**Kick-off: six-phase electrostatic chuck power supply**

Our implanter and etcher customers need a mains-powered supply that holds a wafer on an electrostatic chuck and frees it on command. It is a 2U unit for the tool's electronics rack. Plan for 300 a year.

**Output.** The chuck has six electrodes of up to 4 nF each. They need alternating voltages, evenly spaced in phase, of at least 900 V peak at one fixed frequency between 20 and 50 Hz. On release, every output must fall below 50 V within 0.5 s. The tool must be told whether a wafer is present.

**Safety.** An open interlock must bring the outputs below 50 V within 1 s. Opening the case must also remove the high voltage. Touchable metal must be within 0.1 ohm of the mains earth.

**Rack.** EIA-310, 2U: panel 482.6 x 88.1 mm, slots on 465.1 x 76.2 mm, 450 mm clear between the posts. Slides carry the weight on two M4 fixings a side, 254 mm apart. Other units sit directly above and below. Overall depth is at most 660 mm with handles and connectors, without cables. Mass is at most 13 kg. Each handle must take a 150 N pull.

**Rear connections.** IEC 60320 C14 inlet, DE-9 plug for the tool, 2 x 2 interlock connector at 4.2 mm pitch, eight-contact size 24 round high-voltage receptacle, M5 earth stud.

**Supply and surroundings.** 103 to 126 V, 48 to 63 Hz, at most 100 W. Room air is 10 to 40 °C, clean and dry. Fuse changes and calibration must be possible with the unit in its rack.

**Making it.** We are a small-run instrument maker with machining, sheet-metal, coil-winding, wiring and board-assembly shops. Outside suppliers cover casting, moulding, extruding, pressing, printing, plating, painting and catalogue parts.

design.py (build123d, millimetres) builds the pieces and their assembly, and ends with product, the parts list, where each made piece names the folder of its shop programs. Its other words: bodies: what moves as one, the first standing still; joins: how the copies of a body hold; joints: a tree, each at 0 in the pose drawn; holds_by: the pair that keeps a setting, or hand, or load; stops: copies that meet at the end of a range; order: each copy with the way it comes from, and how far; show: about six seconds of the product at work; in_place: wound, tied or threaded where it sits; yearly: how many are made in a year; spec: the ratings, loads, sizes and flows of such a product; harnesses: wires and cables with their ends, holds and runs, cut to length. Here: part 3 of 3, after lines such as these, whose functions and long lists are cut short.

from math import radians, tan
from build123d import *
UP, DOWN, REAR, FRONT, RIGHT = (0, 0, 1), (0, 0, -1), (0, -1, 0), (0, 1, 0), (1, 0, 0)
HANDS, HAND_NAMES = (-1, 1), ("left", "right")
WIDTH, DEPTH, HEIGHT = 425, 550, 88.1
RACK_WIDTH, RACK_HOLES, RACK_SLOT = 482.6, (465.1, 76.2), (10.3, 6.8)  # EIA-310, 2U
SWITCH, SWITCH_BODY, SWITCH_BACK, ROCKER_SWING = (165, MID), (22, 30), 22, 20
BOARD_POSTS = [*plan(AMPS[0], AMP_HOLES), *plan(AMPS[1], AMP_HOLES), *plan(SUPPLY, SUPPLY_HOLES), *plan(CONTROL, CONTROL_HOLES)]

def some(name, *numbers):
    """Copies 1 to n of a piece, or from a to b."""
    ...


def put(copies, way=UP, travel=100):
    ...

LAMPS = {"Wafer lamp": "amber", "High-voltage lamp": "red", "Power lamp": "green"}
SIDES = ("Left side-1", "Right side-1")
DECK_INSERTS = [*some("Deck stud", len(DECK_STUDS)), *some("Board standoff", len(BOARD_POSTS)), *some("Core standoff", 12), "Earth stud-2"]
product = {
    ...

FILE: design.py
    "order": [
        put("Deck-1"), put(DECK_INSERTS, DOWN, 25), put(some("Deck nut", 6)), put("Lip edging-1"),
        {"group": "bulkhead", "steps": [
            put("Bulkhead-1"), put("Flange nut-3", (1, 0, 0), 8), put("Flange nut-6", (-1, 0, 0), 8), put(some("Switch stud", 4), REAR, 25),
            put(some("Grommet", 3), REAR, 10), {"put": some("Sill edging", 2), "path": [[0, 0, 10], [0, -20, 0]]},
            put(some("Cover switch", 2) + some("Switch plunger", 2), FRONT), put(some("Switch nut", 4), FRONT)]},
        put("@bulkhead"), put(["Mains filter-1", "Filter can-1"]), put(some("Stud nut", 6)),
        put(some("Cable clip", 7) + some("Switch clip", 2)), put(some("Stud nut", 11, 19)),  # the clips go on round the mains loom
        *[step for i, s in enumerate(HANDS, 1) for step in (  # the devices are screwed down first, then soldered with the board at its standoffs' height
            {"group": f"amplifier {i}", "steps": [
                put(f"Heat sink-{i}"), put(some("Thermal pad", 4 * i - 3, 4 * i), (s, 0, 0), 20),
                put([*some("Power op-amp", 3 * i - 2, 3 * i), f"Thermal switch-{i}"], (s, 0, 0), 20),
                put(some("Spring washer", 17 + 4 * i, 20 + 4 * i), (s, 0, 0), 10), put(some("Device screw", 4 * i - 3, 4 * i), (s, 0, 0), 10),
                {"put": [f"Amplifier board-{i}"], "path": [[0, 0, -45]]}]},
            put(f"@amplifier {i}"))],
        put(some("Sink screw", 4), DOWN, 15),
        put(["Supply board-1", "Control board-1"]), put(some("Spring washer", 3, 20)), put(some("Board screw", len(BOARD_POSTS))),
        *[step for i in (1, 2, 3) for step in (
            {"group": f"transformer {i}", "steps": [
                put([f"Bobbin-{i}", *some("Bobbin tag", 6 * i - 5, 6 * i)]),
                {"put": [f"Primary winding-{i}", *some("Secondary winding", 2 * i - 1, 2 * i)], "in_place": "wound"},
                {"put": some("Coil wrap", 2 * i - 1, 2 * i), "in_place": "wound"}, {"put": [f"Core-{i}"], "in_place": "laced"}]},
            put(f"@transformer {i}"))],
        put(some("Core washer", 12)), put(some("Core bolt", 12)),
        put(some("Nylon post", 6) + some("Lead post", 2)),
        {"group": "rear panel", "steps": [
            put("Rear panel-1"), put(some("Flange nut", 2), (1, 0, 0), 8), put(some("Flange nut", 4, 5), (-1, 0, 0), 8),
            put(some("Flange nut", 7, 9), UP, 8), put(some("Flange nut", 10, 12), DOWN, 8),
            put("Earth stud-1", FRONT), put("Earth washer-1", REAR), put("Earth nut-1", REAR), put("Earth thin nut-1", REAR),
            put(["Output socket-1", "Socket insert-1"], FRONT), put(some("Socket screw", 4), REAR), put("Socket lug-1", FRONT),
            put(some("Lock nut", 9, 12), FRONT),
            put(["Mains inlet-1", "Fuse carrier-1", *some("Inlet pin", 3)], REAR),
            put(["D-sub shell-1", "D-sub insert-1", *some("D-sub pin", 9)], REAR), put(some("Jack post", 2) + some("Interface screw", 2), REAR),
            put(some("Spacer", 4), FRONT), put("Interface board-1", FRONT),
            put(some("Spring washer", 2) + some("Post washer", 2), FRONT), put(some("Interface nut", 2) + some("Post nut", 2), FRONT),
            put(["Mains transformer-1", "Mains transformer frame-1"], FRONT), put("Earth lug-2", (1, 0, 0), 40),
            put(some("Slotted screw", 4), REAR), put(some("Transformer nut", 4), FRONT),
            *[put([f"Fan-{i}", f"Fan rotor-{i}"], FRONT) for i in (1, 2)],
            put(some("Finger guard", 2), REAR), put(some("Fan screw", 8), REAR), put(some("Lock nut", 8), FRONT)]},
        *[step for i, s in enumerate(HANDS) for step in (
            {"group": f"side {i + 1}", "steps": [
                put(SIDES[i]), put(some("Slide nut", 2 * i + 1, 2 * i + 2), (-s, 0, 0), 8),
                put(some("Lower rail nut", 2 * i + 1, 2 * i + 2), UP, 8), put(some("Upper rail nut", 2 * i + 1, 2 * i + 2), DOWN, 8),
                put(some("Tie mount", 3 * i + 1, 3 * i + 3), (-s, 0, 0), 30)]},
            {"put": [f"@side {i + 1}"], "path": [[0, 0, -2], [40 * s, 0, 0]]})],
        put(some("Flush screw", 6), DOWN, 15), put("@rear panel", REAR),
        *[put(some(name, 3 * i + 1, 3 * i + 3), (s, 0, 0), 15) for i, s in enumerate(HANDS) for name in ("Side washer", "Side screw")],
        put("Interlock connector-1", FRONT, 30),  # it comes on the power loom
        {"group": "front panel", "steps": [
            put("Front panel-1"), put(some("Panel stud", 7), FRONT), put(["Power switch-1", "Rocker-1"], FRONT),
            put([f"{name}-1" for name in LAMPS], FRONT), put(some("Lamp nut", 3), REAR), put(["Panel earth lug-1", "Ledge-1"], REAR),
            put(some("Panel nut", 5, 7), REAR)]},
        put("@front panel", FRONT), put(some("Panel nut", 4), REAR, 15),
        put(some("Handle", 2), FRONT), put(some("Handle washer", 3, 4), REAR, 15), put(some("Handle screw", 3, 4), REAR, 15),
        put(["Earth lug-1", *some("Panel earth lug", 2, 5)]), put(["Earth lock nut-1", *some("Stud nut", 7, 10)]),
        put("Output board-1"), put(some("Barrier post", 6)),  # over the looms and two of the earth studs
        put(some("Lead clip", 2)), put(some("Clip nut", 2)), put("Barrier-1"), put(some("Barrier nut", 6)),
        put("Bottom cover-1", DOWN), put(some("Flush screw", 7, 13), DOWN, 15), put("Top cover-1"), put(some("Flush screw", 14, 20)),
        *[put(some(name, 2) + some(name, 5, 6), REAR, 15) for name in ("Handle washer", "Handle screw")],
    ],
    "show": [{"move": {"power": ROCKER_SWING}, "seconds": 0.7}, {"light": True, "seconds": 0.8},
             {"move": {"left fan": -1800, "right fan": -1800}, "seconds": 4.5, "steady": True}],
    "spec": {"size": [RACK_WIDTH, 598, HEIGHT], "grams": 11500, "volts": 115, "watts": 80, "ip": 20, "range_c": [10, 40],
             "mates": [["Front panel-1", "rack 19"], ["Mains inlet-1", "IEC 60320 C14"], ["D-sub shell-1", "DE-9 plug"],
                       ["Output socket-1", "circular receptacle size 24"], ["Interlock connector-1", "2 x 2 connector, 4.2 pitch"],
                       ["Earth stud-1", "M5"], *[[nut, "M4"] for nut in some("Slide nut", 4)]],
             "loads": [{"on": f"Handle-{i}", "newtons": 150, "way": FRONT} for i in (1, 2)]},
}
